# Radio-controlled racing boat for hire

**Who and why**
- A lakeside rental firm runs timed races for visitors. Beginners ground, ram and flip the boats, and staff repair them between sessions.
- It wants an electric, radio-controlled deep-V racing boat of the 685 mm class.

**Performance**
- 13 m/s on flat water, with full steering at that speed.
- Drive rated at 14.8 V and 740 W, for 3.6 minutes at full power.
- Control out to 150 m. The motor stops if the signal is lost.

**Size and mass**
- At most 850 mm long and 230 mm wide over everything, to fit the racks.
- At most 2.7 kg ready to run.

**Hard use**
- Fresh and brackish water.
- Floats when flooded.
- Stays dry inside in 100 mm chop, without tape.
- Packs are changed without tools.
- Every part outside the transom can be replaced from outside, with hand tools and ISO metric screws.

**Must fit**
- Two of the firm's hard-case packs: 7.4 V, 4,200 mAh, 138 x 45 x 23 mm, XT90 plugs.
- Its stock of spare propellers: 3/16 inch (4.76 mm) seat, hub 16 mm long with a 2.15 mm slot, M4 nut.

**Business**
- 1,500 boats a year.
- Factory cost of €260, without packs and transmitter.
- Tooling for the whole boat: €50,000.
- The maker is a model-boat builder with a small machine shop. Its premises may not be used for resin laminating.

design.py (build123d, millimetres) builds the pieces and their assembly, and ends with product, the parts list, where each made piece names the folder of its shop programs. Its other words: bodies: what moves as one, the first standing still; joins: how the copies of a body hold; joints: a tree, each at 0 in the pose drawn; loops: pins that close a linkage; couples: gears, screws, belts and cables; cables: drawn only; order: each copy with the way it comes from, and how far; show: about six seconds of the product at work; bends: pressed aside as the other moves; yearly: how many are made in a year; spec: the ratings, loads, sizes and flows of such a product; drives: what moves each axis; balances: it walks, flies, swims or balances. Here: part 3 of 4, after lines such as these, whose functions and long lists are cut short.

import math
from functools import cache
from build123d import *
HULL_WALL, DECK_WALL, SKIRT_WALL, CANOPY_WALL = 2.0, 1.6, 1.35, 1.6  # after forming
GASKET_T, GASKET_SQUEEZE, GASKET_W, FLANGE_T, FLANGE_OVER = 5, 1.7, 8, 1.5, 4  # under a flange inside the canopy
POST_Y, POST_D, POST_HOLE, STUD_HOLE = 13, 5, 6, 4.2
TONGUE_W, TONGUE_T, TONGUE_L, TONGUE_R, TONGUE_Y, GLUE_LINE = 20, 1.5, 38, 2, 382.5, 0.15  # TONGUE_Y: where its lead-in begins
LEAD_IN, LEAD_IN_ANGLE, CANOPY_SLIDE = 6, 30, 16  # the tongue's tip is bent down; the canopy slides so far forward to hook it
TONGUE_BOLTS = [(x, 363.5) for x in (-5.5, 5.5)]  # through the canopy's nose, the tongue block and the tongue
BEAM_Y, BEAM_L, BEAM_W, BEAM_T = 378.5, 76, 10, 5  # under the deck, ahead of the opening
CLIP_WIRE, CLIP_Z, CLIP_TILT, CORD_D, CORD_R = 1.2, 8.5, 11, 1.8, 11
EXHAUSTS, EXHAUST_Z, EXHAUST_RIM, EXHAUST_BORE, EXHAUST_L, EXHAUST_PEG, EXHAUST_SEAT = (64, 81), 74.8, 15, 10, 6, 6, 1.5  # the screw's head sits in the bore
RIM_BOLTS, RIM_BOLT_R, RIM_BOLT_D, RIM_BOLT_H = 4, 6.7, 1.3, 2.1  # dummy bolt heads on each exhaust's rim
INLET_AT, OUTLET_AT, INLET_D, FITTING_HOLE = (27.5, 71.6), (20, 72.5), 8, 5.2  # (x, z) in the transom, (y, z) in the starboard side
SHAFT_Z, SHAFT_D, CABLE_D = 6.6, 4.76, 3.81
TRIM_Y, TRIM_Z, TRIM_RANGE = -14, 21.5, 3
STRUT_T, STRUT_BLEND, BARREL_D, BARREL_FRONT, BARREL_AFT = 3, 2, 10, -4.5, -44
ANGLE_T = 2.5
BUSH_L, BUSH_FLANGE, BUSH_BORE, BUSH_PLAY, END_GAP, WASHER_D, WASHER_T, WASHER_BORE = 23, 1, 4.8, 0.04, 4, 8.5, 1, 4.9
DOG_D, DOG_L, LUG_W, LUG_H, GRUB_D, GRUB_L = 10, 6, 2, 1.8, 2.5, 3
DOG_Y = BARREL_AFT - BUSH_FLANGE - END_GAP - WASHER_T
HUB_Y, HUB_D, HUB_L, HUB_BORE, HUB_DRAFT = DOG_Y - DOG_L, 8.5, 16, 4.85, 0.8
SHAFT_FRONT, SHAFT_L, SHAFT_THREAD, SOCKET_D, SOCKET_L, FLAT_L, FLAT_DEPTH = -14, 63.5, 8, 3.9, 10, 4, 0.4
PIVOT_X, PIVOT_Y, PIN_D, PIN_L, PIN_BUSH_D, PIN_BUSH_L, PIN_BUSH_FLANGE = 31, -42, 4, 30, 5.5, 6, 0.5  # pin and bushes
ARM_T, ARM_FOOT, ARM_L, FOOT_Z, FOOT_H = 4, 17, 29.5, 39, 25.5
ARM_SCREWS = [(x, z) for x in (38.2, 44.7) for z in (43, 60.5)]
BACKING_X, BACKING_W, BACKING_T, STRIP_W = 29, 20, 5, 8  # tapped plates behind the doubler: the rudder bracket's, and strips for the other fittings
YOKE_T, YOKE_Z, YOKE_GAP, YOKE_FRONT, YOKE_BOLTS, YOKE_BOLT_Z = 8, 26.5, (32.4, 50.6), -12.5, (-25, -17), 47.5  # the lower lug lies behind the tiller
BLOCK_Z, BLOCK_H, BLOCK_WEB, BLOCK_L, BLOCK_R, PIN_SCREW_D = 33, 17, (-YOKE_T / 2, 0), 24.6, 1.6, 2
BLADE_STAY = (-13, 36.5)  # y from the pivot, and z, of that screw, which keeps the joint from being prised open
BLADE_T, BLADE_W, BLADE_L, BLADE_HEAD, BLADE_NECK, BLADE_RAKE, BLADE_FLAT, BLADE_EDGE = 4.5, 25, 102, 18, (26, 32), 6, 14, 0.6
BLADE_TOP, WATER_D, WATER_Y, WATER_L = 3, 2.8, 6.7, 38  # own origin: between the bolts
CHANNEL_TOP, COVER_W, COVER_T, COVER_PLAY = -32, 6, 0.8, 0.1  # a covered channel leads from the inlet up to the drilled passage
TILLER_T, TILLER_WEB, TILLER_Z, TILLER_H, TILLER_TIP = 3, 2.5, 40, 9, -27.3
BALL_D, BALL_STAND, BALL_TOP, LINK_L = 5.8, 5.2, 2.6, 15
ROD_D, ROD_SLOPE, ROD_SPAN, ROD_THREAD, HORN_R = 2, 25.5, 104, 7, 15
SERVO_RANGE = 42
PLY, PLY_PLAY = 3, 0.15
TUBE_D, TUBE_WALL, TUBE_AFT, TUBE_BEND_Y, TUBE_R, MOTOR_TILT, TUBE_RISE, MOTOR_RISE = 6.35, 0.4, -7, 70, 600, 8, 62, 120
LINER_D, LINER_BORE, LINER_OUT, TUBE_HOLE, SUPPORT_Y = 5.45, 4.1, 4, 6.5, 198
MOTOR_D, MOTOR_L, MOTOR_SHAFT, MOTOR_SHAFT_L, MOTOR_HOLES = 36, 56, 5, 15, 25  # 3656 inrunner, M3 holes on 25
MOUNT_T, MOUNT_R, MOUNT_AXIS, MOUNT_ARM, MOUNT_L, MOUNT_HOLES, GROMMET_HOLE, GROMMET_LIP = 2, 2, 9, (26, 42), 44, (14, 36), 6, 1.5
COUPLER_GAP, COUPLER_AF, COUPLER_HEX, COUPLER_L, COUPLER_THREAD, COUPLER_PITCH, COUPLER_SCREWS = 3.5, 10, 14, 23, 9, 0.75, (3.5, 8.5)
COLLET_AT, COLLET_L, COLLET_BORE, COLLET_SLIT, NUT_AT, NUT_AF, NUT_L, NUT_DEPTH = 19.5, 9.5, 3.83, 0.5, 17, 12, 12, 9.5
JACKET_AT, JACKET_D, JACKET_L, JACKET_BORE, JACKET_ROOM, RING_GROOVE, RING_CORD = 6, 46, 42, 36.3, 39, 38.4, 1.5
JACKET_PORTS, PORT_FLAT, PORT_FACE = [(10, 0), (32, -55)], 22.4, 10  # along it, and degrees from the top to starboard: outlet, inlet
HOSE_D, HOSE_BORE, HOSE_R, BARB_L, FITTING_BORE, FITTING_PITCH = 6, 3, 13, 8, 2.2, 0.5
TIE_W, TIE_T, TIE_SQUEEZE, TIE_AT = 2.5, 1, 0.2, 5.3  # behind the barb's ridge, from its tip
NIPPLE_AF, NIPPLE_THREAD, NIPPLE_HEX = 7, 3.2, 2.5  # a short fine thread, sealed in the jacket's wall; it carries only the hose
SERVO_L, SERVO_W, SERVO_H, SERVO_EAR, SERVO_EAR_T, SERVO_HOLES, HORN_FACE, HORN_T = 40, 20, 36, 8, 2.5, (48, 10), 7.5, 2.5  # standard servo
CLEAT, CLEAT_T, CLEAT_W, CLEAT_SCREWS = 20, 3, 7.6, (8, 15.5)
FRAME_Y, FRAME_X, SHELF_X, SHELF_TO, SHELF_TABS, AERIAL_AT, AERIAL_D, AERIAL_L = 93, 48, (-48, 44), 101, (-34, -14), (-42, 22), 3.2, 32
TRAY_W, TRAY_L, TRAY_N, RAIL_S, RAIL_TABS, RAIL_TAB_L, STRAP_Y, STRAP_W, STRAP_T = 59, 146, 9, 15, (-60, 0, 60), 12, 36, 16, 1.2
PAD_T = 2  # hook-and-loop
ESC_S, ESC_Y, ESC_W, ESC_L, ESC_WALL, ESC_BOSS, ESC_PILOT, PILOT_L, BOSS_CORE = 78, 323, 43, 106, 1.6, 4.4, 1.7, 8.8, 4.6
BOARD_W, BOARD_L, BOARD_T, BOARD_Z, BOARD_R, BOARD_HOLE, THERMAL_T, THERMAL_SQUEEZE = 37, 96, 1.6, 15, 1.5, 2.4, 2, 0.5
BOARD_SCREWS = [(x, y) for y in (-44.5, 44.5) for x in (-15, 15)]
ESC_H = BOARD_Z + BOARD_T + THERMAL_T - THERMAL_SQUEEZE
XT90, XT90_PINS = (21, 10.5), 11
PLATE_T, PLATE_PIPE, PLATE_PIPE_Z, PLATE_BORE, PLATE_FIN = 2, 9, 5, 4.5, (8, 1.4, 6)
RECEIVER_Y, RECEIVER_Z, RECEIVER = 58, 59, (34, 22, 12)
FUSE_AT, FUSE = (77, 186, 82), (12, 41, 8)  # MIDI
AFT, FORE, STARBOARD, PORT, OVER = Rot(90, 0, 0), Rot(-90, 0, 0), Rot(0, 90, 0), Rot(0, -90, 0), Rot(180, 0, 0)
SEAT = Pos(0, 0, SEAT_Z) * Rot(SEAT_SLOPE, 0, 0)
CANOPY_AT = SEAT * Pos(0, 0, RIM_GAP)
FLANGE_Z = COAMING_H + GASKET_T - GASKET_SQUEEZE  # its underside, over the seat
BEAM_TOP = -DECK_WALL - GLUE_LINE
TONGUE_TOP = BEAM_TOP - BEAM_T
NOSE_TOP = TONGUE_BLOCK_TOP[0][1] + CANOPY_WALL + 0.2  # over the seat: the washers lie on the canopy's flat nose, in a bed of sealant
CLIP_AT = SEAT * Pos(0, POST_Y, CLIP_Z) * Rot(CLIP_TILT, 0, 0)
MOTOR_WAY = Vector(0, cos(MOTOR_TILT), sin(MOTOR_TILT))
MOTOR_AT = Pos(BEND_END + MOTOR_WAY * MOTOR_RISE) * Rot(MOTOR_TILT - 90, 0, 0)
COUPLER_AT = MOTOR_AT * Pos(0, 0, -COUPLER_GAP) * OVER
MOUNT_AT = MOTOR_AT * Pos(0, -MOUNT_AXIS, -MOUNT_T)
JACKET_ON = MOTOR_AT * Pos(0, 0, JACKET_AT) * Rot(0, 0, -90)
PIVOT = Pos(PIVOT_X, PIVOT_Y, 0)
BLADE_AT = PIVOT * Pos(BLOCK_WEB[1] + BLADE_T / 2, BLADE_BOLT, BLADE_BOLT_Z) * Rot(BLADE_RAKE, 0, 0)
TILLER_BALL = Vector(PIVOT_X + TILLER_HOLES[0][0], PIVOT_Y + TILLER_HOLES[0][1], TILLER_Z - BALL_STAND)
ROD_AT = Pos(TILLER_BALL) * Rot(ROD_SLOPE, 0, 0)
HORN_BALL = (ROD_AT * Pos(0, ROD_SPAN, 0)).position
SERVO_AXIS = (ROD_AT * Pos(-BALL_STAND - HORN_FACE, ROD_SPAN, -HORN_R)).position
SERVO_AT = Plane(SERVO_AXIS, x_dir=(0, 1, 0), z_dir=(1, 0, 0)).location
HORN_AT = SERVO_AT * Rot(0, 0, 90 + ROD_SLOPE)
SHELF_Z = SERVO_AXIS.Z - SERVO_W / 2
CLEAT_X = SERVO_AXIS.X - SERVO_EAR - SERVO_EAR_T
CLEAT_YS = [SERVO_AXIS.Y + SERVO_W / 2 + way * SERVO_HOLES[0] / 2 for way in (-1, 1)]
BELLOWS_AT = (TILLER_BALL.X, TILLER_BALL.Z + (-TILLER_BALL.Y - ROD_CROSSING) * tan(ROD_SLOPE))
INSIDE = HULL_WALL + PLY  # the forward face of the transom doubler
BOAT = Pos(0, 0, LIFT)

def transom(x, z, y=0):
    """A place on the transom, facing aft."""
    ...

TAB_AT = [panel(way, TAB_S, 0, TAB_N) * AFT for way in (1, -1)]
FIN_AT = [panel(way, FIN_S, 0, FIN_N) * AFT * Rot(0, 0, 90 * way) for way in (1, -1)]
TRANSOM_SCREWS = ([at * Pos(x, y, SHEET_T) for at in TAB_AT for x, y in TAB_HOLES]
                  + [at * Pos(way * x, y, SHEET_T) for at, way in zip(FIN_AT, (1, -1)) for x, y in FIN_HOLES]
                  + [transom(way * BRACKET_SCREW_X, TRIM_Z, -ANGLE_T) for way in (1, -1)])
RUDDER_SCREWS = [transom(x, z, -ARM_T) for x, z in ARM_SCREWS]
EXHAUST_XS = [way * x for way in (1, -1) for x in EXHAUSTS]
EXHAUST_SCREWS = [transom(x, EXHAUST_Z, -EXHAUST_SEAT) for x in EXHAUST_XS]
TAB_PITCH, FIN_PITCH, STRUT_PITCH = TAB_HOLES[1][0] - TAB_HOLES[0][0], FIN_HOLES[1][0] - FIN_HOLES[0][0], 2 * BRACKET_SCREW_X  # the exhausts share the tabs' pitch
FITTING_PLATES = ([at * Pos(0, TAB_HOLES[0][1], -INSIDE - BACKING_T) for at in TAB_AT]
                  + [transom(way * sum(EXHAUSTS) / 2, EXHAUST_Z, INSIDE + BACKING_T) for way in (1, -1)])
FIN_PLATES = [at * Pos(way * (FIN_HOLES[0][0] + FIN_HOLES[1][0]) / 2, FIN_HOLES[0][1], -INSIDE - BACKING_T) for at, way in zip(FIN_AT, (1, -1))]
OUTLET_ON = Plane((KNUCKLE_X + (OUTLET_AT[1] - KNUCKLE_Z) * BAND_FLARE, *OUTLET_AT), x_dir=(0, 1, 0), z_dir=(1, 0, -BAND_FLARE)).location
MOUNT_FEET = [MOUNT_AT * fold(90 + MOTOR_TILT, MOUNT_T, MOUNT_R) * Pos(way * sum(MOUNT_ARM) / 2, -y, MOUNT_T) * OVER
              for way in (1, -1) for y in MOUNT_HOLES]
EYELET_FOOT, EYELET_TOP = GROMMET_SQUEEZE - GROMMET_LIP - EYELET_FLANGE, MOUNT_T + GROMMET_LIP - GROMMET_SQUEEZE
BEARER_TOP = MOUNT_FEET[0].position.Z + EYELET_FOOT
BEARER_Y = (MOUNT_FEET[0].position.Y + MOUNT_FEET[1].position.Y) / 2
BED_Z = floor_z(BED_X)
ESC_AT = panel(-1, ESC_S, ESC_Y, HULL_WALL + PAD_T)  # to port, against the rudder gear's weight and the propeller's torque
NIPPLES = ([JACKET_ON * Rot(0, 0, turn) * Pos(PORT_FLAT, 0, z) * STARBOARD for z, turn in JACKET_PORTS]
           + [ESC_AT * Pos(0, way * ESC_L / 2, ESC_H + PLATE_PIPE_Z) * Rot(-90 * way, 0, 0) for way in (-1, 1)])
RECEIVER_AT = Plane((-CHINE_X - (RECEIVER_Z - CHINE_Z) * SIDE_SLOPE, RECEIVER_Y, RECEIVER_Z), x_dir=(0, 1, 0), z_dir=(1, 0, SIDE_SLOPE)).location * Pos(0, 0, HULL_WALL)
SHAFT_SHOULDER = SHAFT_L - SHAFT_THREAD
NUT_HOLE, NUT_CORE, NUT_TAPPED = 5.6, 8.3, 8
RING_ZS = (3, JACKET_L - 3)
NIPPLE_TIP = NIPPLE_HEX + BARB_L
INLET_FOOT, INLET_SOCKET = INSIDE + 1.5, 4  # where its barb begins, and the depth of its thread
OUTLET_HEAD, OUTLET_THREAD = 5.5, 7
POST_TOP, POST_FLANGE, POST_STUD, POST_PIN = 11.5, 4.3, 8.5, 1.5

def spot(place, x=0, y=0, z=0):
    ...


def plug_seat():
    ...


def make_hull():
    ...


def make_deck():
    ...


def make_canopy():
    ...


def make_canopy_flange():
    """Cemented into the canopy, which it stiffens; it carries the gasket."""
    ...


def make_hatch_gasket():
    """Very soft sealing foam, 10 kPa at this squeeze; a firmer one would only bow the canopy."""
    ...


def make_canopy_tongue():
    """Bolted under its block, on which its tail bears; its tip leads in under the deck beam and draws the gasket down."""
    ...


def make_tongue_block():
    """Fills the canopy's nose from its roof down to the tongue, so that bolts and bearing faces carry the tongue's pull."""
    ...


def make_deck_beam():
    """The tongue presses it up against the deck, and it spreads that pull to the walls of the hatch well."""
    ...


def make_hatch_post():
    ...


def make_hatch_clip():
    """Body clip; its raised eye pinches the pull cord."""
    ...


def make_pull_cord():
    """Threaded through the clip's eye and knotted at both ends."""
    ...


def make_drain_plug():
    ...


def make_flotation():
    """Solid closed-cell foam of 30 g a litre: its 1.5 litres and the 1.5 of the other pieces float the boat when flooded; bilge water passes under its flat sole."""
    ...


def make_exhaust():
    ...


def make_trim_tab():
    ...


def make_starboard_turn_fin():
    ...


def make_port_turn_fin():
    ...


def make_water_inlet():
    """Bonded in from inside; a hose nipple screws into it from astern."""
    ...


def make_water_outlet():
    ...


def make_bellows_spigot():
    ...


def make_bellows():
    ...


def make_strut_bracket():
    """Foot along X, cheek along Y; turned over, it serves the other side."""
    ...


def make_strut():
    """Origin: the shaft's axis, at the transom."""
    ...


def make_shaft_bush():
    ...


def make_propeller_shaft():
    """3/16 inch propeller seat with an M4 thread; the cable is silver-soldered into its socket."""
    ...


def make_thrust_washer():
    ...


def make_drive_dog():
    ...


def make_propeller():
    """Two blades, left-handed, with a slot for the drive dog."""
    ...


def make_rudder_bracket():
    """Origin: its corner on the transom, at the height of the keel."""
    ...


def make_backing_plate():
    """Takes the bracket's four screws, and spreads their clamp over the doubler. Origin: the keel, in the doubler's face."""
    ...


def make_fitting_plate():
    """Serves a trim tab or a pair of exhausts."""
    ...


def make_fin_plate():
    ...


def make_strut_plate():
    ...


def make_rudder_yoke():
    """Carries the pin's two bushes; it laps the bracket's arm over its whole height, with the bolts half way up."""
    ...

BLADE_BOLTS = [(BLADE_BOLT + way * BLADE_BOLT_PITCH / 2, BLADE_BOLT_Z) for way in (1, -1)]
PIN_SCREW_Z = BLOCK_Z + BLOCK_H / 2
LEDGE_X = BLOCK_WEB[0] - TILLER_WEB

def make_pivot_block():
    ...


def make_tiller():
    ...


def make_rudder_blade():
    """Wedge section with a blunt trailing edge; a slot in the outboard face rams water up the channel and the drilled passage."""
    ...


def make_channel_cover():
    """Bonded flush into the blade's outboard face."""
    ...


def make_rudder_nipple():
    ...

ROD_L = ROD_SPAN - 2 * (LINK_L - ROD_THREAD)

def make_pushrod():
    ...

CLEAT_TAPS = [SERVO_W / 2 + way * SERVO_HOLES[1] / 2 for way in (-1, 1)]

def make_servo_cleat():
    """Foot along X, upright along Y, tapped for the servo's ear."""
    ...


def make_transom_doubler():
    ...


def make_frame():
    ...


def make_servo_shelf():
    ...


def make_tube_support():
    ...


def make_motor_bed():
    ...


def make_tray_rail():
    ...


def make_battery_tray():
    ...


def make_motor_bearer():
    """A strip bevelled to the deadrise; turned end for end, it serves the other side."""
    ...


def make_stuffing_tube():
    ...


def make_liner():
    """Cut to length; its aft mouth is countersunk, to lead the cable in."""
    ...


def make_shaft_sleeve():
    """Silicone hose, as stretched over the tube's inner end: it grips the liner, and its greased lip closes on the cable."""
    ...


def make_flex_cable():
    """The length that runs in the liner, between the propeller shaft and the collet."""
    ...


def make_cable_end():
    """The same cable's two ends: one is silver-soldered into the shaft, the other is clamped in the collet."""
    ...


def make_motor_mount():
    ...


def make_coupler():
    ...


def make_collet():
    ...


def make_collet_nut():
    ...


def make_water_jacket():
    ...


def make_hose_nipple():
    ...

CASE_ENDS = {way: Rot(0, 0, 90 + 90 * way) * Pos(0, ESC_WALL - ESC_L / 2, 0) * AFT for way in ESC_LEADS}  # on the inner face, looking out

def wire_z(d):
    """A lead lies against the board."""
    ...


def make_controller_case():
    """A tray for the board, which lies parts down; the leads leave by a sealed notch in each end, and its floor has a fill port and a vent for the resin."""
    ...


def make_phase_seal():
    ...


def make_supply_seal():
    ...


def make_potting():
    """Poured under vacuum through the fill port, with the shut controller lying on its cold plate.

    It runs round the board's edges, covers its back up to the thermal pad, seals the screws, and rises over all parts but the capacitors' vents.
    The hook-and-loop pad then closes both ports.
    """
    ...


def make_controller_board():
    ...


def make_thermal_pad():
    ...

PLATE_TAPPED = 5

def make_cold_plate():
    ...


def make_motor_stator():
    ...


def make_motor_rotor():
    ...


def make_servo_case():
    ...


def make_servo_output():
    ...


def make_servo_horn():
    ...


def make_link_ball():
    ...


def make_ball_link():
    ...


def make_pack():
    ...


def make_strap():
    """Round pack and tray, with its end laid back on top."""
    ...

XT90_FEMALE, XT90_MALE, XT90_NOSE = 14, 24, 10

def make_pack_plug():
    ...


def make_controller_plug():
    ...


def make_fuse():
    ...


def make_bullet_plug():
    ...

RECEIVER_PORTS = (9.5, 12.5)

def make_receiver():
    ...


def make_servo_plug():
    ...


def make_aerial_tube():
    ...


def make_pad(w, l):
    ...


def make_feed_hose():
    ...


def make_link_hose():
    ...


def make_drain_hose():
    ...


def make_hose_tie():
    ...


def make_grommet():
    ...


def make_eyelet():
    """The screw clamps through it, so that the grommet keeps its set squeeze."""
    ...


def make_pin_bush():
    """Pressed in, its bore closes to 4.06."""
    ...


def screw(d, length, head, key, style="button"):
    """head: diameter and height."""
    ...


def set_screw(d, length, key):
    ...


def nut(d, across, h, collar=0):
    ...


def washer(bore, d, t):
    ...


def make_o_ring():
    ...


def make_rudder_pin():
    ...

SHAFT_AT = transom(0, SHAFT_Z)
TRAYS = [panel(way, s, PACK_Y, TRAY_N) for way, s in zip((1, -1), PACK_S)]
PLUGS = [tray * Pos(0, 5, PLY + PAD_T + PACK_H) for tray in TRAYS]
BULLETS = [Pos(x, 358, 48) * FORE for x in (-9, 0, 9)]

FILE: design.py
HOSE_TIES = [place * Pos(0, 0, z) * Rot(0, 0, turn) for place, z, turn in (
    (transom(*INLET_AT), TIE_AT - INLET_FOOT - BARB_L, 0), (NIPPLES[2], NIPPLE_TIP - TIE_AT, 0), (NIPPLES[3], NIPPLE_TIP - TIE_AT, 180),
    (NIPPLES[1], NIPPLE_TIP - TIE_AT, 0), (NIPPLES[0], NIPPLE_TIP - TIE_AT, 0), (OUTLET_ON, TIE_AT - OUTLET_THREAD - BARB_L, 0))]  # two on each hose
ON_RECEIVER = RECEIVER_AT * Pos(0, 0, PAD_T)
BLADE_SCREWS = [PIVOT * Pos(BLOCK_WEB[1] + BLADE_T, y, z) * STARBOARD for y, z in BLADE_BOLTS]
YOKE_SCREWS = [Pos(PIVOT_X + ARM_T, y, YOKE_BOLT_Z) * STARBOARD for y in YOKE_BOLTS]
TONGUE_SCREWS = [SEAT * Pos(x, y, NOSE_TOP) for x, y in TONGUE_BOLTS]
CLEAT_FEET = [Pos(CLEAT_X - x, y, SHELF_Z + CLEAT_T) for y in CLEAT_YS for x in CLEAT_SCREWS]
TRIM_SCREW = Pos(-STRUT_T / 2 - ANGLE_T, TRIM_Y, TRIM_Z) * PORT
HORN_SCREW = HORN_AT * Pos(HORN_R, 0, HORN_FACE + BALL_STAND + BALL_TOP)
TILLER_SCREW = Pos(TILLER_BALL) * Pos(0, 0, BALL_STAND + TILLER_T)


def behind(place, grip):
    """Where the nut of the screw at that place stands."""
    return place * Pos(0, 0, -grip) * OVER


if __name__ == "__main__":
    exhaust, tab, bracket, cleat, rail, tray = make_exhaust(), make_trim_tab(), make_strut_bracket(), make_servo_cleat(), make_tray_rail(), make_battery_tray()
    bearer, nipple, grommet, bush, ball, link = make_motor_bearer(), make_hose_nipple(), make_grommet(), make_pin_bush(), make_link_ball(), make_ball_link()
    pack, strap, pack_plug, controller_plug, bullet, servo_plug = make_pack(), make_strap(), make_pack_plug(), make_controller_plug(), make_bullet_plug(), make_servo_plug()
    m3x6, m3x10, m3x12, m3x14, m3x25 = (screw(3, length, (5.7, 1.65), 2) for length in (6, 10, 12, 14, 25))
    m25x16 = screw(2.5, 16, (4.7, 1.4), 1.5)
    m2x14, m2x16 = (screw(2, length, (4, 1.6), 2, "pan") for length in (14, 16))
    motor_screw, bearer_screw, case_screw = screw(3, 8, (5.5, 3), 2.5, "cap"), screw(2.9, 16, (5.5, 2.4), 3, "pan"), screw(2.2, 13, (4.2, 1.8), 2.2, "pan")
    m2_nut, m25_nut, m3_nut, m4_nut, m5_nut = nut(2, 4, 1.6, 2.2), nut(2.5, 5, 2, 2.75), nut(3, 5.5, 2.4, 4), nut(4, 7, 3.2, 5), nut(5, 8, 2.5)
    m3_washer, o_ring, cable_end, eyelet = washer(3.2, 7, 0.5), make_o_ring(), make_cable_end(), make_eyelet()
    grub, pad, hose_tie = set_screw(GRUB_D, GRUB_L, 1.3), make_pad(34, 60), make_hose_tie()
    fitting_plate, fin_plate = make_fitting_plate(), make_fin_plate()

    assembly = Compound(children=[
        BOAT * make_hull(),  # Hull-1
        BOAT * make_deck(),  # Deck-1
        BOAT * CANOPY_AT * make_canopy(),  # Canopy-1
        BOAT * SEAT * Pos(0, 0, FLANGE_Z) * make_canopy_flange(),  # Canopy flange-1
        BOAT * SEAT * make_tongue_block(),  # Tongue block-1
        BOAT * SEAT * Pos(0, TONGUE_Y, TONGUE_TOP) * OVER * make_canopy_tongue(),  # Canopy tongue-1
        BOAT * SEAT * Pos(0, BEAM_Y, BEAM_TOP) * make_deck_beam(),  # Deck beam-1
        BOAT * SEAT * Pos(0, 0, FLANGE_Z - GASKET_T) * make_hatch_gasket(),  # Hatch gasket-1
        BOAT * SEAT * Pos(0, POST_Y, 0) * make_hatch_post(),  # Hatch post-1
        BOAT * behind(SEAT * Pos(0, POST_Y, 0), DECK_WALL) * washer(4.3, 9, 0.8),  # M4 washer-1
        BOAT * behind(SEAT * Pos(0, POST_Y, 0), DECK_WALL + 0.8) * m4_nut,  # M4 lock nut-1
        BOAT * CLIP_AT * make_hatch_clip(),  # Hatch clip-1
        BOAT * CLIP_AT * Pos(CORD_R - 12, 0, 1.4) * make_pull_cord(),  # Pull cord-1
        BOAT * plug_seat() * make_drain_plug(),  # Drain plug-1
        BOAT * make_flotation(),  # Flotation-1
        *[BOAT * transom(x, EXHAUST_Z) * Rot(0, 0, 180 / RIM_BOLTS) * exhaust for x in EXHAUST_XS],  # Exhaust
        *[BOAT * at * tab for at in TAB_AT],  # Trim tab

        BOAT * FIN_AT[0] * make_starboard_turn_fin(),  # Starboard turn fin-1
        BOAT * FIN_AT[1] * make_port_turn_fin(),  # Port turn fin-1
        *[BOAT * at * m3x12 for at in [*TRANSOM_SCREWS[:8], *CLEAT_FEET, *EXHAUST_SCREWS]],  # M3x12 screw
        *[BOAT * at * m3x14 for at in [*TRANSOM_SCREWS[8:], *RUDDER_SCREWS, TRIM_SCREW]],  # M3x14 screw
        BOAT * behind(TRIM_SCREW, STRUT_T + 2 * ANGLE_T) * m3_nut,  # M3 lock nut
        BOAT * transom(*INLET_AT) * make_water_inlet(),  # Water inlet-1
        BOAT * OUTLET_ON * make_water_outlet(),  # Water outlet-1
        BOAT * behind(OUTLET_ON, HULL_WALL) * m5_nut,  # M5 nut-1
        BOAT * transom(*BELLOWS_AT) * make_bellows_spigot(),  # Bellows spigot-1
        BOAT * transom(*BELLOWS_AT) * make_bellows(),  # Bellows-1

        *[BOAT * Pos(way * STRUT_T / 2, 0, TRIM_Z) * turn * bracket for way, turn in ((1, OVER), (-1, Rot(0, 0, 180)))],  # Strut bracket
        BOAT * Pos(0, 0, SHAFT_Z) * make_strut(),  # Strut-1
        BOAT * SHAFT_AT * Pos(0, 0, BUSH_FLANGE - BARREL_AFT) * OVER * make_shaft_bush(),  # Shaft bush-1
        BOAT * SHAFT_AT * Pos(0, 0, -SHAFT_FRONT) * make_propeller_shaft(),  # Propeller shaft-1
        BOAT * SHAFT_AT * Pos(0, 0, -DOG_Y - WASHER_T) * make_thrust_washer(),  # Thrust washer-1
        BOAT * SHAFT_AT * Pos(0, 0, -DOG_Y) * make_drive_dog(),  # Drive dog-1
        BOAT * SHAFT_AT * Pos(SHAFT_D / 2 - FLAT_DEPTH + GRUB_L, 0, DOG_L / 2 - DOG_Y) * STARBOARD * grub,  # Dog screw-1
        BOAT * SHAFT_AT * Pos(0, 0, -HUB_Y) * make_propeller(),  # Propeller-1
        BOAT * SHAFT_AT * Pos(0, 0, HUB_L - HUB_Y) * m4_nut,  # M4 lock nut-2

        BOAT * Pos(PIVOT_X, 0, 0) * make_rudder_bracket(),  # Rudder bracket-1
        BOAT * Pos(0, INSIDE, 0) * make_backing_plate(),  # Backing plate-1
        *[BOAT * at * fitting_plate for at in FITTING_PLATES],  # Fitting plate
        *[BOAT * at * fin_plate for at in FIN_PLATES],  # Fin plate
        BOAT * transom(0, TRIM_Z, INSIDE + BACKING_T) * make_strut_plate(),  # Strut plate-1
        BOAT * Pos(PIVOT_X, 0, 0) * make_rudder_yoke(),  # Rudder yoke-1
        *[BOAT * PIVOT * at * bush for at in (Pos(0, 0, YOKE_GAP[1]), Pos(0, 0, YOKE_GAP[0]) * OVER)],  # Pin bush
        *[BOAT * at * m3x14 for at in YOKE_SCREWS],  # Yoke screw
        BOAT * PIVOT * make_pivot_block(),  # Pivot block-1
        BOAT * PIVOT * Pos(0, 0, YOKE_Z) * make_rudder_pin(),  # Rudder pin-1
        BOAT * PIVOT * Pos(PIN_D / 2 + 2, 0, PIN_SCREW_Z) * STARBOARD * set_screw(PIN_SCREW_D, 2, 0.9),  # Pin screw-1
        BOAT * PIVOT * make_tiller(),  # Tiller-1
        BOAT * BLADE_AT * make_rudder_blade(),  # Rudder blade-1
        BOAT * BLADE_AT * Plane.YZ.offset(BLADE_T / 2 - COVER_T).location * make_channel_cover(),  # Channel cover-1
        BOAT * BLADE_AT * Pos(0, 0, BLADE_TOP) * make_rudder_nipple(),  # Rudder nipple-1
        *[BOAT * at * m25x16 for at in BLADE_SCREWS],  # Blade screw
        BOAT * PIVOT * Pos(BLOCK_WEB[1] + BLADE_T, *BLADE_STAY) * STARBOARD * m3x10,  # Lower blade screw-1
        *[BOAT * behind(at, BLADE_T + BLOCK_WEB[1] - LEDGE_X) * Rot(0, 0, 30) * m25_nut for at in BLADE_SCREWS],  # Rudder nut
        BOAT * Pos(TILLER_BALL) * ball,  # Link ball-1
        BOAT * Pos(HORN_BALL) * PORT * ball,  # Link ball-2
        BOAT * ROD_AT * link,  # Ball link-1
        BOAT * ROD_AT * Pos(0, ROD_SPAN, 0) * Rot(0, 90, 180) * link,  # Ball link-2
        BOAT * ROD_AT * Pos(0, LINK_L - ROD_THREAD, 0) * FORE * make_pushrod(),  # Pushrod-1
        BOAT * TILLER_SCREW * m2x16,  # Tiller ball screw-1
        BOAT * HORN_SCREW * m2x14,  # Horn ball screw-1
        *[BOAT * behind(at, BALL_STAND + BALL_TOP + t) * m2_nut for at, t in ((TILLER_SCREW, TILLER_T), (HORN_SCREW, HORN_T))],  # M2 lock nut
        BOAT * SERVO_AT * make_servo_case(),  # Servo case-1
        BOAT * HORN_AT * make_servo_output(),  # Servo output-1
        BOAT * HORN_AT * make_servo_horn(),  # Servo horn-1
        BOAT * HORN_AT * Pos(0, 0, HORN_FACE) * m3x6,  # M3x6 screw
        *[BOAT * Pos(CLEAT_X + SERVO_EAR_T, y, SHELF_Z + z) * STARBOARD * m3x6 for y in CLEAT_YS for z in CLEAT_TAPS],  # M3x6 screw
        *[BOAT * Pos(CLEAT_X, y, SHELF_Z) * Rot(90, 180, 0) * cleat for y in CLEAT_YS],  # Servo cleat
        *[BOAT * behind(at, CLEAT_T + PLY) * m3_nut for at in CLEAT_FEET],  # M3 lock nut

        BOAT * transom(0, 0, INSIDE) * make_transom_doubler(),  # Transom doubler-1
        BOAT * transom(0, 0, FRAME_Y + PLY) * make_frame(),  # Frame-1
        BOAT * Pos(0, 0, SHELF_Z - PLY) * make_servo_shelf(),  # Servo shelf-1
        BOAT * transom(0, 0, SUPPORT_Y + PLY) * make_tube_support(),  # Tube support-1
        BOAT * Pos(0, 0, BED_Z) * make_motor_bed(),  # Motor bed-1
        *[BOAT * at * Pos(s - PLY / 2, 0, -TRAY_N) * Plane.YZ.location * rail for at in TRAYS for s in (-RAIL_S, RAIL_S)],  # Tray rail
        *[BOAT * at * tray for at in TRAYS],  # Battery tray
        *[BOAT * Pos(way * sum(MOUNT_ARM) / 2, BEARER_Y, BEARER_TOP) * Rot(0, 0, 90 - 90 * way) * bearer for way in (1, -1)],  # Motor bearer

        BOAT * make_stuffing_tube(),  # Stuffing tube-1
        BOAT * make_liner(),  # Liner-1
        BOAT * MOTOR_AT * Pos(0, 0, TUBE_RISE - MOTOR_RISE) * make_shaft_sleeve(),  # Shaft sleeve-1
        BOAT * make_flex_cable(),  # Flex cable-1
        *[BOAT * at * cable_end for at in (SHAFT_AT * Pos(0, 0, -SHAFT_FRONT), COUPLER_AT * Pos(0, 0, COLLET_AT + COLLET_L) * OVER)],  # Cable end
        BOAT * MOUNT_AT * make_motor_mount(),  # Motor mount-1
        *[BOAT * at * grommet for at in MOUNT_FEET],  # Grommet
        *[BOAT * at * eyelet for at in MOUNT_FEET],  # Eyelet
        *[BOAT * at * Pos(0, 0, EYELET_TOP) * m3_washer for at in MOUNT_FEET],  # M3 washer
        *[BOAT * at * Pos(0, 0, EYELET_TOP + 0.5) * bearer_screw for at in MOUNT_FEET],  # Bearer screw
        BOAT * MOTOR_AT * make_motor_stator(),  # Motor stator-1
        BOAT * MOTOR_AT * make_motor_rotor(),  # Motor rotor-1
        *[BOAT * MOTOR_AT * Pos(way * MOTOR_HOLES / 2, 0, -MOUNT_T) * OVER * m3_washer for way in (1, -1)],  # M3 washer
        *[BOAT * MOTOR_AT * Pos(way * MOTOR_HOLES / 2, 0, -MOUNT_T - 0.5) * OVER * motor_screw for way in (1, -1)],  # Motor screw
        BOAT * COUPLER_AT * make_coupler(),  # Coupler-1
        *[BOAT * COUPLER_AT * Pos(0, MOTOR_SHAFT / 2 - 0.5 + GRUB_L, z) * FORE * grub for z in COUPLER_SCREWS],  # Coupler screw
        BOAT * COUPLER_AT * Pos(0, 0, COLLET_AT + COLLET_L) * OVER * make_collet(),  # Collet-1
        BOAT * COUPLER_AT * Pos(0, 0, NUT_AT + NUT_L) * OVER * make_collet_nut(),  # Collet nut-1
        BOAT * JACKET_ON * make_water_jacket(),  # Water jacket-1
        *[BOAT * JACKET_ON * Pos(0, 0, z) * o_ring for z in RING_ZS],  # O-ring
        *[BOAT * at * nipple for at in [*NIPPLES, transom(*INLET_AT)]],  # Hose nipple
        BOAT * make_feed_hose(),  # Feed hose-1
        BOAT * make_link_hose(),  # Link hose-1
        BOAT * make_drain_hose(),  # Drain hose-1
        *[BOAT * at * hose_tie for at in HOSE_TIES],  # Hose tie

        BOAT * ESC_AT * Pos(0, -10, -PAD_T) * pad,  # Controller pad-1
        BOAT * ESC_AT * make_controller_case(),  # Controller case-1
        BOAT * ESC_AT * Pos(0, 0, BOARD_Z + BOARD_T) * Rot(0, 180, 0) * make_controller_board(),  # Controller board-1
        BOAT * ESC_AT * Pos(0, 0, BOARD_Z + BOARD_T) * make_thermal_pad(),  # Thermal pad-1
        BOAT * ESC_AT * Pos(0, 0, ESC_H) * make_cold_plate(),  # Cold plate-1
        *[BOAT * ESC_AT * Pos(x, y, ESC_H + PLATE_T) * case_screw for x, y in BOARD_SCREWS],  # Case screw
        BOAT * ESC_AT * CASE_ENDS[1] * make_phase_seal(),  # Phase seal-1
        BOAT * ESC_AT * CASE_ENDS[-1] * make_supply_seal(),  # Supply seal-1
        BOAT * ESC_AT * make_potting(),  # Potting-1
        BOAT * RECEIVER_AT * make_pad(30, 15),  # Receiver pad-1
        BOAT * ON_RECEIVER * make_receiver(),  # Receiver-1
        *[BOAT * ON_RECEIVER * Pos(x, 0, RECEIVER[2] - 7) * servo_plug for x in RECEIVER_PORTS],  # Servo plug
        BOAT * Pos(*AERIAL_AT, SHELF_Z - PLY) * make_aerial_tube(),  # Aerial tube-1
        *[BOAT * at * Pos(0, 0, PLY) * pad for at in TRAYS],  # Pack pad
        *[BOAT * at * Pos(0, 0, PLY + PAD_T) * pack for at in TRAYS],  # Pack
        *[BOAT * at * Pos(0, y, 0) * strap for at in TRAYS for y in (-STRAP_Y, STRAP_Y)],  # Strap
        *[BOAT * at * pack_plug for at in PLUGS],  # Pack plug
        *[BOAT * at * controller_plug for at in PLUGS],  # Controller plug
        BOAT * Pos(FUSE_AT) * Pos(0, 0, -FUSE[2] / 2) * make_fuse(),  # Fuse-1
        *[BOAT * at * bullet for at in BULLETS],  # Bullet plug

        *[BOAT * behind(at, ARM_T + YOKE_T / 2) * m3_nut for at in YOKE_SCREWS],  # M3 lock nut
        *[BOAT * at * m3_washer for at in TONGUE_SCREWS],  # M3 washer
        *[BOAT * at * Pos(0, 0, 0.5) * m3x25 for at in TONGUE_SCREWS],  # Tongue screw
        *[BOAT * behind(at, NOSE_TOP - TONGUE_TOP + TONGUE_T) * m3_nut for at in TONGUE_SCREWS],  # M3 lock nut
    ])


# ---------------------------------------------------------------- product
def at(*point):
    """A point of the boat frame, in the frame of the product."""
    return list(spot(BOAT, *Vector(*point)))


def way_of(place, z=1):
    return list(Plane(place).z_dir * z)


def copies(name, *numbers):
    return [f"{name}-{n}" for n in numbers]


def made(name, material, finish, **more):
    return {name: {"folder": name.lower().replace(" ", "_"), "material": material, "finish": finish, **more}}


def thread(male, d, pitch, start, end):
    return {"male": male, "d": d, "pitch": pitch, "from": list(start), "to": list(end)}


def on_axis(male, d, pitch, z0, z1):
    return thread(male, d, pitch, (0, 0, z0), (0, 0, z1))


def strip_threads(pitch):
    return [thread(False, 3, 0.5, (x, 0, BACKING_T), (x, 0, 0)) for x in (-pitch / 2, pitch / 2)]


def lead(d, colour, *points):
    """A lead in the hull, through points (place, direction) or (place,)."""
    return {"d": d, "finish": colour, "through": [["hull", at(p[0]), *([list(p[1])] if len(p) > 1 else [])] for p in points]}


def power_lead(d, colour, *corners):
    """A thick lead along straight runs, with bends of three diameters and a little more."""
    with BuildLine() as path:
        FilletPolyline(corners, radius=3.1 * d)
    edges = path.wire().order_edges()
    return lead(d, colour, *[(edge @ 0, edge % 0) for edge in edges if edge.length > 2], (edges[-1] @ 1, edges[-1] % 1))


YELLOW, BLUE = "#d9d58a plastic", "#1f3294 anodised"
ALLOY, SHEET_ALLOY, STAINLESS, FREE_CUTTING, BRASS = "aluminium 6061-T6", "aluminium 5052-H32", "stainless steel 304", "stainless steel 303", "brass C360"
MOTOR = "brushless inrunner motor 3656, 1800 rpm/V, 14.8 V 50 A, two ball bearings"
SERVO = "waterproof standard servo 5 V, 0.6 N m, metal gears"
BALL_LINK = "ball link M2 with 5.8 mm stand-off ball"
HOSE = {"bought": "silicone hose 6 x 3", "material": "silicone", "finish": "#d8d6b8 plastic", "tube": HOSE_D}
DRIVE_CABLE = {"bought": "flexible drive cable, wound steel wire, 3.81 mm (0.150 inch)", "material": "spring steel", "finish": "steel"}
PAD = {"bought": "self-adhesive hook-and-loop pad 34 x 60", "material": "fabric", "finish": "black fabric", "grams": 1.6}
BLACK = "black plastic"

pieces = {
    **made("Hull", "ABS", YELLOW), **made("Deck", "ABS", YELLOW), **made("Canopy", "ABS", "#c4262e plastic"),
    **made("Canopy flange", "ABS", BLACK), **made("Canopy tongue", STAINLESS, "stainless steel"), **made("Hatch gasket", "foam", "black rubber"),
    **made("Tongue block", "beech", "beech"), **made("Deck beam", "beech", "beech"),
    **made("Hatch post", ALLOY, "aluminium", threads=[on_axis(True, 4, 0.7, -1.5, -POST_STUD)]),
    **made("Drain plug", "rubber EPDM", "black rubber"), **made("Flotation", "foam", "white plastic"),
    **made("Exhaust", "ABS", "chrome", inside=BLACK),
    **made("Trim tab", STAINLESS, "stainless steel"), **made("Starboard turn fin", STAINLESS, "stainless steel"), **made("Port turn fin", STAINLESS, "stainless steel"),
    **made("Water inlet", BRASS, "brass", threads=[on_axis(False, 5, FITTING_PITCH, 0, -INLET_SOCKET)]),
    **made("Water outlet", BRASS, "brass", threads=[on_axis(True, 5, 0.8, -1.5, -OUTLET_THREAD)]),
    **made("Bellows spigot", ALLOY, "aluminium"), **made("Bellows", "silicone", "black rubber"),
    **made("Strut bracket", ALLOY, BLUE), **made("Strut", ALLOY, BLUE), **made("Shaft bush", BRASS, "brass"),
    **made("Propeller shaft", FREE_CUTTING, "stainless steel", threads=[on_axis(True, 4, 0.7, SHAFT_SHOULDER + 1.5, SHAFT_L)]),
    **made("Thrust washer", "PTFE", "white plastic"), **made("Drive dog", FREE_CUTTING, "stainless steel"), **made("Propeller", "PA6-GF30", BLACK),
    **made("Rudder bracket", ALLOY, BLUE), **made("Rudder yoke", ALLOY, BLUE), **made("Tiller", ALLOY, BLUE),
    **made("Pivot block", ALLOY, BLUE, threads=[thread(False, 3, 0.5, (BLOCK_WEB[1], *BLADE_STAY), (LEDGE_X, *BLADE_STAY)),
                                                thread(False, PIN_SCREW_D, 0.4, (YOKE_T / 2, 0, PIN_SCREW_Z), (PIN_D / 2, 0, PIN_SCREW_Z))]),
    **made("Rudder blade", ALLOY, BLUE), **made("Channel cover", SHEET_ALLOY, BLUE), **made("Rudder nipple", BRASS, "brass"),
    **made("Backing plate", ALLOY, BLUE, threads=[thread(False, 3, 0.5, (x, 0, z), (x, BACKING_T, z)) for x, z in ARM_SCREWS]),
    **made("Fitting plate", ALLOY, BLUE, threads=strip_threads(TAB_PITCH)), **made("Fin plate", ALLOY, BLUE, threads=strip_threads(FIN_PITCH)),
    **made("Strut plate", ALLOY, BLUE, threads=strip_threads(STRUT_PITCH)),
    **made("Pushrod", STAINLESS, "stainless steel", threads=[on_axis(True, 2, 0.4, 0, ROD_THREAD + 2), on_axis(True, 2, 0.4, ROD_L - ROD_THREAD - 2, ROD_L)]),
    **made("Servo cleat", ALLOY, "#b02020 anodised"),
    **made("Transom doubler", "plywood", "plywood"), **made("Frame", "plywood", "plywood"), **made("Servo shelf", "plywood", "plywood"),
    **made("Tube support", "plywood", "plywood"), **made("Tray rail", "plywood", "plywood"), **made("Battery tray", "plywood", "black paint"),
    **made("Motor bed", "plywood", "plywood"), **made("Motor bearer", "beech", "beech"), **made("Stuffing tube", "brass C260", "brass"), **made("Motor mount", SHEET_ALLOY, "aluminium"),
    **made("Coupler", FREE_CUTTING, "stainless steel", threads=[on_axis(True, COUPLER_THREAD, COUPLER_PITCH, COUPLER_HEX + 2, COUPLER_L)]),
    **made("Collet", BRASS, "brass"),
    **made("Collet nut", FREE_CUTTING, "stainless steel", threads=[on_axis(False, COUPLER_THREAD, COUPLER_PITCH, NUT_L - NUT_TAPPED, NUT_L)]),
    **made("Water jacket", ALLOY, BLUE, threads=[thread(False, 5, FITTING_PITCH, *(spot(Rot(0, 0, turn), r, 0, z) for r in (PORT_FLAT, JACKET_ROOM / 2))) for z, turn in JACKET_PORTS]),
    **made("Hose nipple", BRASS, "brass", threads=[on_axis(True, 5, FITTING_PITCH, -1.1, -NIPPLE_THREAD)]),
    **made("Controller case", "PC-ABS V0", BLACK), **made("Controller board", "FR4", "green plastic"), **made("Thermal pad", "silicone", "grey rubber"),
    **made("Phase seal", "rubber EPDM", "black rubber"), **made("Supply seal", "rubber EPDM", "black rubber"),
    **made("Cold plate", "aluminium 6063-T6", "black anodised",
           threads=[thread(False, 5, FITTING_PITCH, *((0, way * y, PLATE_PIPE_Z) for y in (ESC_L / 2, ESC_L / 2 - PLATE_TAPPED))) for way in (1, -1)]),

    "Motor stator": {"bought": MOTOR, "material": "aluminium", "finish": "black paint", "grams": 152,
                     "threads": [thread(False, 3, 0.5, (way * MOTOR_HOLES / 2, 0, 0), (way * MOTOR_HOLES / 2, 0, 6)) for way in (1, -1)]},
    "Motor rotor": {"bought": MOTOR, "material": "stainless steel 420", "finish": "steel", "grams": 60},
    "Servo case": {"bought": SERVO, "material": "PA6", "finish": BLACK, "grams": 44},
    "Servo output": {"bought": SERVO, "material": "brass", "finish": "brass", "grams": 3, "threads": [on_axis(False, 3, 0.5, HORN_FACE - 2, HORN_FACE - 8)]},
    "Servo horn": {"bought": "servo arm, 25-tooth spline", "material": "PA6-GF30", "finish": BLACK, "grams": 0.7},
    "Link ball": {"bought": BALL_LINK, "material": "stainless steel", "finish": "blackened steel", "grams": 0.8},
    "Ball link": {"bought": BALL_LINK, "material": "PA6", "finish": BLACK, "grams": 0.3,
                  "threads": [thread(False, 2, 0.4, (0, LINK_L, 0), (0, LINK_L - ROD_THREAD - 1.5, 0))]},
    "Flex cable": {**DRIVE_CABLE, "grams": 18, "flexible": True},
    "Cable end": {**DRIVE_CABLE, "grams": 0.7},
    "Liner": {"bought": "PTFE liner tube for 1/4 inch stuffing tube", "material": "PTFE", "finish": "white plastic", "flexible": True},
    "Feed hose": HOSE, "Link hose": HOSE, "Drain hose": HOSE,
    "Hose tie": {"bought": "cable tie 2.5 mm", "material": "PA6", "finish": BLACK, "flexible": True},
    "Shaft sleeve": {"bought": "silicone hose 6 x 3.5", "material": "silicone", "finish": HOSE["finish"]},
    "Pack": {"bought": "hard-case LiPo battery pack 2S 7.4 V 4200 mAh 40C with balance socket", "material": "ABS", "finish": "#30343c plastic", "grams": 245},
    "Strap": {"bought": "hook-and-loop battery strap 16 mm", "material": "fabric", "finish": "black fabric", "grams": 2.5},
    "Pack plug": {"bought": "XT90 plug, female, 90 A", "material": "PA6", "finish": "#e8b414 plastic", "grams": 7.5},
    "Controller plug": {"bought": "XT90 plug, male, 90 A", "material": "PA6", "finish": "#e8b414 plastic", "grams": 7},
    "Fuse": {"bought": "in-line MIDI fuse 60 A 32 V in shrink sleeve", "material": "PA6", "finish": BLACK, "grams": 6},
    "Bullet plug": {"bought": "5.5 mm bullet connector pair in shrink sleeve, 110 A", "material": "PVC", "finish": BLACK, "grams": 5},
    "Receiver": {"bought": "2.4 GHz 3-channel waterproof receiver 5 V with failsafe", "material": "ABS", "finish": BLACK, "grams": 8},
    "Servo plug": {"bought": "keyed 3-pin servo plug 2.54 mm", "material": "PA6", "finish": BLACK, "grams": 0.4},
    "Aerial tube": {"bought": "aerial tube 3.2 x 1.8", "material": "PVC", "finish": "white plastic"},
    "Controller pad": PAD, "Pack pad": PAD,
    "Potting": {"bought": "soft polyurethane potting compound", "material": "TPU", "finish": "black rubber"},
    "Receiver pad": {"bought": "self-adhesive hook-and-loop pad 30 x 15", "material": "fabric", "finish": "black fabric", "grams": 0.4},
    "Hatch clip": {"bought": "body clip 1.2 mm with raised eye", "material": "stainless spring steel 301", "finish": "stainless steel", "flexible": True},
    "Pull cord": {"bought": "braided cord 1.8 mm", "material": "fabric", "finish": "black fabric"},
    "Grommet": {"bought": "rubber grommet 4 x 6 x 9", "material": "rubber", "finish": "black rubber"},
    "Eyelet": {"bought": "flanged brass eyelet 3.1 x 4 x 5", "material": "brass", "finish": "brass"},
    "Pin bush": {"bought": "flanged acetal plain bearing 4 x 5.5 x 6", "material": "acetal (POM)", "finish": "grey plastic"},
    "O-ring": {"bought": "ORING 36x1.5", "material": "rubber NBR"},
    **{name: {"bought": size, "material": STAINLESS, "finish": "stainless steel"} for name, size in {
        "M3x6 screw": "ISO7380 M3x6", "M3x12 screw": "ISO7380 M3x12", "M3x14 screw": "ISO7380 M3x14", "Tongue screw": "ISO7380 M3x25",
        "Yoke screw": "ISO7380 M3x14", "Blade screw": "ISO7380 M2.5x16", "Lower blade screw": "ISO7380 M3x10",
        "Tiller ball screw": "ISO7045 M2x16", "Horn ball screw": "ISO7045 M2x14",
        "Motor screw": "ISO4762 M3x8", "Bearer screw": "TAPPING 2.9x16", "Case screw": "TAPPING 2.2x13",
        "Dog screw": "ISO4026 M2.5x3", "Pin screw": "ISO4026 M2x2", "Coupler screw": "ISO4026 M2.5x3", "Rudder pin": "ISO2338 4x30",
        "M2 lock nut": "ISO10511 M2", "Rudder nut": "ISO10511 M2.5", "M3 lock nut": "ISO10511 M3", "M4 lock nut": "ISO10511 M4", "M5 nut": "ISO4035 M5",
        "M3 washer": "ISO7089 M3", "M4 washer": "ISO7089 M4"}.items()},
}

bodies = {
    "hull": ["Hull-1"],
    "strut": ["Strut-1", "Shaft bush-1"],
    "propeller": ["Propeller shaft-1", "Cable end-1", "Thrust washer-1", "Drive dog-1", "Dog screw-1", "Propeller-1", "M4 lock nut-2"],
    "rotor": ["Motor rotor-1", "Coupler-1", *copies("Coupler screw", 1, 2), "Collet-1", "Collet nut-1", "Cable end-2"],
    "horn": ["Servo output-1", "Servo horn-1", "M3x6 screw-1", "Link ball-2", "Horn ball screw-1", "M2 lock nut-2"],
    "pushrod": ["Pushrod-1", "Ball link-1", "Ball link-2"],
    "rudder": ["Pivot block-1", "Rudder pin-1", "Pin screw-1", "Tiller-1", "Rudder blade-1", "Channel cover-1", "Rudder nipple-1", *copies("Blade screw", 1, 2),
               "Lower blade screw-1", *copies("Rudder nut", 1, 2), "Link ball-1", "Tiller ball screw-1", "M2 lock nut-1"],
}

# tapped strips, and the M3x12 screws that each takes
STRIPS = {"Fitting plate-1": (1, 2), "Fitting plate-2": (3, 4), "Fin plate-1": (5, 6), "Fin plate-2": (7, 8), "Fitting plate-3": (13, 14), "Fitting plate-4": (15, 16)}
bonded = [("Hull-1", c) for c in ["Deck-1", "Transom doubler-1", "Frame-1", "Tube support-1", "Stuffing tube-1", "Flotation-1", "Bellows spigot-1",
                                  "Controller pad-1", "Receiver pad-1", *copies("Tray rail", 1, 2, 3, 4), *copies("Motor bearer", 1, 2)]]
bonded += [("Servo shelf-1", "Frame-1"), ("Servo shelf-1", "Transom doubler-1"), ("Servo shelf-1", "Aerial tube-1"), *[(c, "Transom doubler-1") for c in ("Backing plate-1", "Strut plate-1", *STRIPS, "Water inlet-1")],
           *[("Stuffing tube-1", c) for c in ("Transom doubler-1", "Frame-1", "Tube support-1")], *[("Motor bed-1", c) for c in ("Tube support-1", *copies("Motor bearer", 1, 2))],
           *[("Canopy flange-1", c) for c in ("Canopy-1", "Hatch gasket-1", "Tongue block-1")], ("Tongue block-1", "Canopy-1"), ("Deck beam-1", "Deck-1"),
           ("Channel cover-1", "Rudder blade-1"),
           ("Thermal pad-1", "Cold plate-1"), ("Thermal pad-1", "Controller board-1"), ("Rudder nipple-1", "Rudder blade-1"), ("Shaft bush-1", "Strut-1"),
           *[(f"Battery tray-{(n + 1) // 2}", f"Tray rail-{n}") for n in (1, 2, 3, 4)], *[(f"Pack pad-{n}", f"Battery tray-{n}") for n in (1, 2)]]
# bedded, with their screws, in a soft sealant that lets them off again
sealed = [("Hull-1", c) for c in ["Water outlet-1", *copies("Exhaust", 1, 2, 3, 4), *copies("Trim tab", 1, 2), "Starboard turn fin-1", "Port turn fin-1",
                                  *copies("Strut bracket", 1, 2), "Rudder bracket-1"]]
sealed += [("Controller case-1", c) for c in ("Cold plate-1", "Phase seal-1", "Supply seal-1")] + [(c, "Canopy-1") for c in copies("M3 washer", 7, 8)]
# the resin bonds to what it wets
potted = [("Potting-1", c) for c in ("Controller case-1", "Controller board-1", "Cold plate-1")]
# thread-locking compound, which also seals the nipples; the pushrod cuts its own tight thread in the nylon links
locked = [("Dog screw-1", "Drive dog-1"), ("Pin screw-1", "Pivot block-1"), ("Lower blade screw-1", "Pivot block-1"), ("M3x6 screw-1", "Servo output-1"),
          ("Hose nipple-5", "Water inlet-1"), ("M5 nut-1", "Water outlet-1"),
          *[(f"Coupler screw-{n}", "Coupler-1") for n in (1, 2)], *[(f"Motor screw-{n}", "Motor stator-1") for n in (1, 2)],
          *[(f"M3x14 screw-{n}", "Backing plate-1") for n in (3, 4, 5, 6)], *[(f"M3x14 screw-{n}", "Strut plate-1") for n in (1, 2)],
          *[(f"M3x12 screw-{n}", strip) for strip, pair in STRIPS.items() for n in pair],
          *[(f"M3x6 screw-{n}", f"Servo cleat-{n // 2}") for n in (2, 3, 4, 5)], *[(f"Hose nipple-{n}", "Water jacket-1" if n < 3 else "Cold plate-1") for n in (1, 2, 3, 4)]]
hooked = [("Controller pad-1", "Controller case-1"), ("Receiver pad-1", "Receiver-1"), *[(f"Pack pad-{n}", f"Pack-{n}") for n in (1, 2)]]
pressed = [("Pin bush-1", "Rudder yoke-1"), ("Pin bush-2", "Rudder yoke-1"), ("Bellows-1", "Bellows spigot-1"), ("Drain plug-1", "Deck-1")]
pressed += [("Feed hose-1", "Water inlet-1"), ("Feed hose-1", "Hose nipple-3"), ("Link hose-1", "Hose nipple-4"), ("Link hose-1", "Hose nipple-2"),
            ("Drain hose-1", "Hose nipple-1"), ("Drain hose-1", "Water outlet-1"), *[(ring, c) for ring in copies("O-ring", 1, 2) for c in ("Water jacket-1", "Motor stator-1")],
            ("Shaft sleeve-1", "Stuffing tube-1"), ("Shaft sleeve-1", "Liner-1"),
            *[(f"Pack plug-{n}", f"Controller plug-{n}") for n in (1, 2)], *[(plug, "Receiver-1") for plug in copies("Servo plug", 1, 2)]]
# the canopy has no join: tongue and clip hold its gasket on the coaming, and it lifts off when the clip is drawn
joins = ([[a, b, "glue"] for a, b in bonded + sealed + potted + locked + hooked] + [[a, b, "press"] for a, b in pressed]
         + [[f"Strap-{n}", f"{name}-{(n + 1) // 2}", "tie"] for n in (1, 2, 3, 4) for name in ("Pack", "Battery tray")]
         + [[f"Hose tie-{n + 1}", f"{('Feed', 'Link', 'Drain')[n // 2]} hose-1", "tie"] for n in range(len(HOSE_TIES))]
         + [["Hatch clip-1", "Hatch post-1", "clamp"], ["Hatch clip-1", "Pull cord-1", "clamp"], ["Cable end-1", "Propeller shaft-1", "solder"]])

joints = [
    {"name": "motor", "type": "hinge", "on": "hull", "moves": "rotor", "at": at(MOTOR_AT.position), "axis": list(-MOTOR_WAY)},
    {"name": "strut trim", "type": "hinge", "on": "hull", "moves": "strut", "at": at(0, TRIM_Y, TRIM_Z), "axis": [1, 0, 0],
     "range": [-TRIM_RANGE, TRIM_RANGE], "holds_by": ["Strut bracket-1", "Strut-1"]},
    {"name": "propeller", "type": "hinge", "on": "strut", "moves": "propeller", "at": at(0, BARREL_AFT, SHAFT_Z), "axis": [0, -1, 0]},
    {"name": "servo", "type": "hinge", "on": "hull", "moves": "horn", "at": at(SERVO_AXIS), "axis": [1, 0, 0], "range": [-SERVO_RANGE, SERVO_RANGE]},
    {"name": "link", "type": "ball", "on": "horn", "moves": "pushrod", "at": at(HORN_BALL), "axis": list(Plane(ROD_AT).y_dir)},
    {"name": "rudder", "type": "hinge", "on": "hull", "moves": "rudder", "at": at(PIVOT_X, PIVOT_Y, PIN_SCREW_Z), "axis": [0, 0, 1]},
]


def put(names, *moves, **more):
    """A step: these copies come in by straight moves, listed from their place outward."""
    names = [names] if isinstance(names, str) else names
    return {"put": names, **({"path": [list(Vector(move)) for move in moves]} if moves else {}), **more}


def along(place, distance):
    return Plane(place).z_dir * distance


def group(name, *steps):
    return {"group": name, "steps": list(steps)}


OUT, ASTERN = (0, 0, 140), (0, -90, 0)
order = [
    put("Hull-1"),
    put("Bellows spigot-1", (0, 8, 0), OUT),
    put("Transom doubler-1", (0, 6, 0), OUT),
    put(["Backing plate-1", "Strut plate-1", *STRIPS], (0, 14, 0), OUT),
    put("Water inlet-1", (0, 16, 0), OUT),
    put(copies("Exhaust", 1, 2, 3, 4), ASTERN),
    put([*copies("Trim tab", 1, 2), "Starboard turn fin-1", "Port turn fin-1", *copies("Strut bracket", 1, 2), "Rudder bracket-1"], ASTERN),
    put([*copies("M3x12 screw", *range(1, 9), 13, 14, 15, 16), *copies("M3x14 screw", 1, 2, 3, 4, 5, 6)], ASTERN),
    put("Hose nipple-5", ASTERN),
    put("Water outlet-1", along(OUTLET_ON, 40)),
    put("M5 nut-1", along(OUTLET_ON, -16), OUT),
    put("Stuffing tube-1", (0, 18, 0), OUT),
    put("Tube support-1", MOTOR_WAY * 34, OUT),
    put("Motor bed-1", (0, 5, 0), OUT),
    group("horn", put("Servo horn-1"), put(["Link ball-2", "Ball link-2"], (20, 0, 0)), put("Horn ball screw-1", (30, 0, 0)), put("M2 lock nut-2", (-20, 0, 0))),
    group("shelf", put("Servo shelf-1"), put("Frame-1", (0, 0, -30)), put([*copies("Servo cleat", 1, 2), "Aerial tube-1"], (0, 0, 50)),
          put(copies("M3x12 screw", 9, 10, 11, 12), (0, 0, 50)), put(copies("M3 lock nut", 2, 3, 4, 5), (0, 0, -60)),
          put(["Servo case-1", "Servo output-1"], (70, 0, 0)), put(copies("M3x6 screw", 2, 3, 4, 5), (70, 0, 0)), put("@horn", (70, 0, 0)), put("M3x6 screw-1", (70, 0, 0))),
    put("@shelf", (0, 3.2, 0.12), OUT),
    *[group(f"tray {n}", put(f"Battery tray-{n}"), put(copies("Tray rail", 2 * n - 1, 2 * n), along(tray, -30)),
            put(f"Pack pad-{n}", along(tray, 30))) for n, tray in enumerate(TRAYS, 1)],
    put("@tray 1", OUT), put("@tray 2", OUT),
    put("Flotation-1", OUT),
    put([*copies("Motor bearer", 1, 2), "Controller pad-1"], OUT),
    put("Liner-1", in_place="threaded"),
    put("Shaft sleeve-1", MOTOR_WAY * 16, OUT),

    group("strut", put("Strut-1"), put("Shaft bush-1", (0, -40, 0))),
    put("@strut", ASTERN),
    put("M3x14 screw-7", (-40, 0, 0)),
    put("M3 lock nut-1", (12, 0, 0), (0, -40, 0)),

    group("jacket", put("Water jacket-1"), put("O-ring-1", MOTOR_WAY * -20), put("O-ring-2", MOTOR_WAY * 20),
          *[put(f"Hose nipple-{n + 1}", along(NIPPLES[n], 20)) for n in (0, 1)]),
    group("motor", put(["Motor stator-1", "Motor rotor-1"]), put("@jacket", MOTOR_WAY * 70), put("Motor mount-1", MOTOR_WAY * -70),
          put(copies("M3 washer", 5, 6), MOTOR_WAY * -30), put(copies("Motor screw", 1, 2), MOTOR_WAY * -30),
          put("Coupler-1", MOTOR_WAY * -30), put(copies("Coupler screw", 1, 2), along(COUPLER_AT * FORE, 30)),
          put("Collet-1", MOTOR_WAY * -20), put("Collet nut-1", MOTOR_WAY * -20), put(copies("Grommet", 1, 2, 3, 4), (0, 0, 40)),
          put(copies("Eyelet", 1, 2, 3, 4), (0, 0, -40))),
    put("@motor", OUT),
    put(copies("M3 washer", 1, 2, 3, 4), OUT),
    put(copies("Bearer screw", 1, 2, 3, 4), OUT),
    # the cable is soldered into its shaft on the bench, and both go in together from astern
    put(["Flex cable-1", "Cable end-2"], in_place="threaded"),
    group("shaft", put("Propeller shaft-1"), put("Cable end-1", (0, 20, 0)), put("Thrust washer-1", (0, -40, 0)), put("Drive dog-1", (0, -40, 0)), put("Dog screw-1", (20, 0, 0))),
    put("@shaft", ASTERN),
    put("Propeller-1", (0, -40, 0)),
    put("M4 lock nut-2", (0, -20, 0)),

    put("Bellows-1", (0, -60, 0)),
    put("Pushrod-1", along(ROD_AT * AFT, 30), along(ROD_AT * AFT, 65), (60, 0, 0)),
    put(["Link ball-1", "Ball link-1"], along(ROD_AT * AFT, 10), (0, -40, 0)),
    group("blade", put("Pivot block-1"), put("Rudder blade-1", (20, 0, 0)), put("Channel cover-1", (20, 0, 0)), put("Tiller-1", (-20, 0, 0)), put(copies("Blade screw", 1, 2), (30, 0, 0)),
          put("Lower blade screw-1", (30, 0, 0)), put(copies("Rudder nut", 1, 2), (-35, 0, 0)), put("Rudder nipple-1", along(BLADE_AT, 20))),
    group("rudder", put("Rudder yoke-1"), put("Pin bush-1", (0, 0, -7), (0, -20, 0)), put("Pin bush-2", (0, 0, 7), (0, -20, 0)), put("@blade", (0, -40, 0)),
          put("Rudder pin-1", (0, 0, 40)), put("Pin screw-1", (20, 0, 0))),
    put("@rudder", (0, -120, 0)),
    put(copies("Yoke screw", 1, 2), (30, 0, 0)),
    put(copies("M3 lock nut", 6, 7), (-6.5, 0, 0), OUT),
    put("Tiller ball screw-1", (0, 0, 60)),
    put("M2 lock nut-1", (0, 0, -8), (10, 0, 0), (0, -50, 0)),

    group("controller", put("Controller case-1"),
          *[put(c, along(ESC_AT, 30)) for c in (["Controller board-1", "Phase seal-1", "Supply seal-1"], "Thermal pad-1", "Cold plate-1", copies("Case screw", 1, 2, 3, 4))],
          put("Potting-1", in_place="poured"), put("Hose nipple-3", (0, -20, 0)), put("Hose nipple-4", (0, 20, 0))),
    put("@controller", OUT),
    put("Receiver pad-1", (10, 0, 0), OUT),
    put("Receiver-1", (10, 0, 0), OUT),
    put(copies("Servo plug", 1, 2), along(RECEIVER_AT, 10), OUT),
    put(["Feed hose-1", "Link hose-1", "Drain hose-1"], in_place="threaded"),
    put(copies("Hose tie", 1, 2, 3, 4, 5, 6), in_place="tied"),
    put(copies("Bullet plug", 1, 2, 3), OUT),

    group("deck", put("Deck-1"), put("Hatch post-1", along(SEAT, 30)), put("M4 washer-1", along(SEAT, -30)), put("M4 lock nut-1", along(SEAT, -30)),
          put("Deck beam-1", along(SEAT, -30)), put("Drain plug-1", along(plug_seat(), 20))),
    put("@deck", OUT),
    put("Pack-1", (-10, 0, 4), OUT), put("Pack-2", (10, 0, 4), OUT),
    put(copies("Strap", 1, 2, 3, 4), in_place="tied"),
    put(copies("Pack plug", 1, 2), OUT),
    put(copies("Controller plug", 1, 2), (0, -XT90_NOSE - 1, 0), OUT),
    put("Fuse-1", (-20, 0, 0), OUT),
    group("canopy", put("Canopy-1"), *[put(c, along(SEAT, -30)) for c in ("Canopy flange-1", "Hatch gasket-1", "Tongue block-1", "Canopy tongue-1")],
          put(copies("M3 washer", 7, 8), along(SEAT, 30)), put(copies("Tongue screw", 1, 2), along(SEAT, 30)),
          put(copies("M3 lock nut", 8, 9), along(SEAT, -30))),
    put("@canopy", Plane(SEAT).y_dir * -CANOPY_SLIDE, OUT, turn={"at": at(spot(SEAT, 0, BEAM_Y, TONGUE_TOP)), "axis": [1, 0, 0], "angle": -2.2}),
    put("Hatch clip-1", (-30, 0, 0)),
    put("Pull cord-1", in_place="threaded"),
]

FORWARD, BACK, LEFT = (0, 1, 0), (0, -1, 0), (-1, 0, 0)
RED, DARK = "#c01818 rubber", "black rubber"
ON_PLUG = lambda n, pin, y: spot(PLUGS[n], pin * XT90_PINS / 2, y, XT90[1] / 2)
ON_FUSE = lambda y: spot(Pos(FUSE_AT), y=y)
IN_CASE = lambda x, y, d, up=0: spot(ESC_AT, x, y, wire_z(d) + up)
IN_RECEIVER = lambda port, core: spot(ON_RECEIVER, RECEIVER_PORTS[port], 2.54 * core, RECEIVER[2] + 7)
CORES = ((-1, "#5a3020 rubber"), (0, RED), (1, "#d87020 rubber"))  # ground, 5 V, pulse
PHASE_COLOURS, TURN_Y = (RED, "#d8c020 rubber", DARK), -XT90_MALE - 19  # the leads turn so far behind the plugs
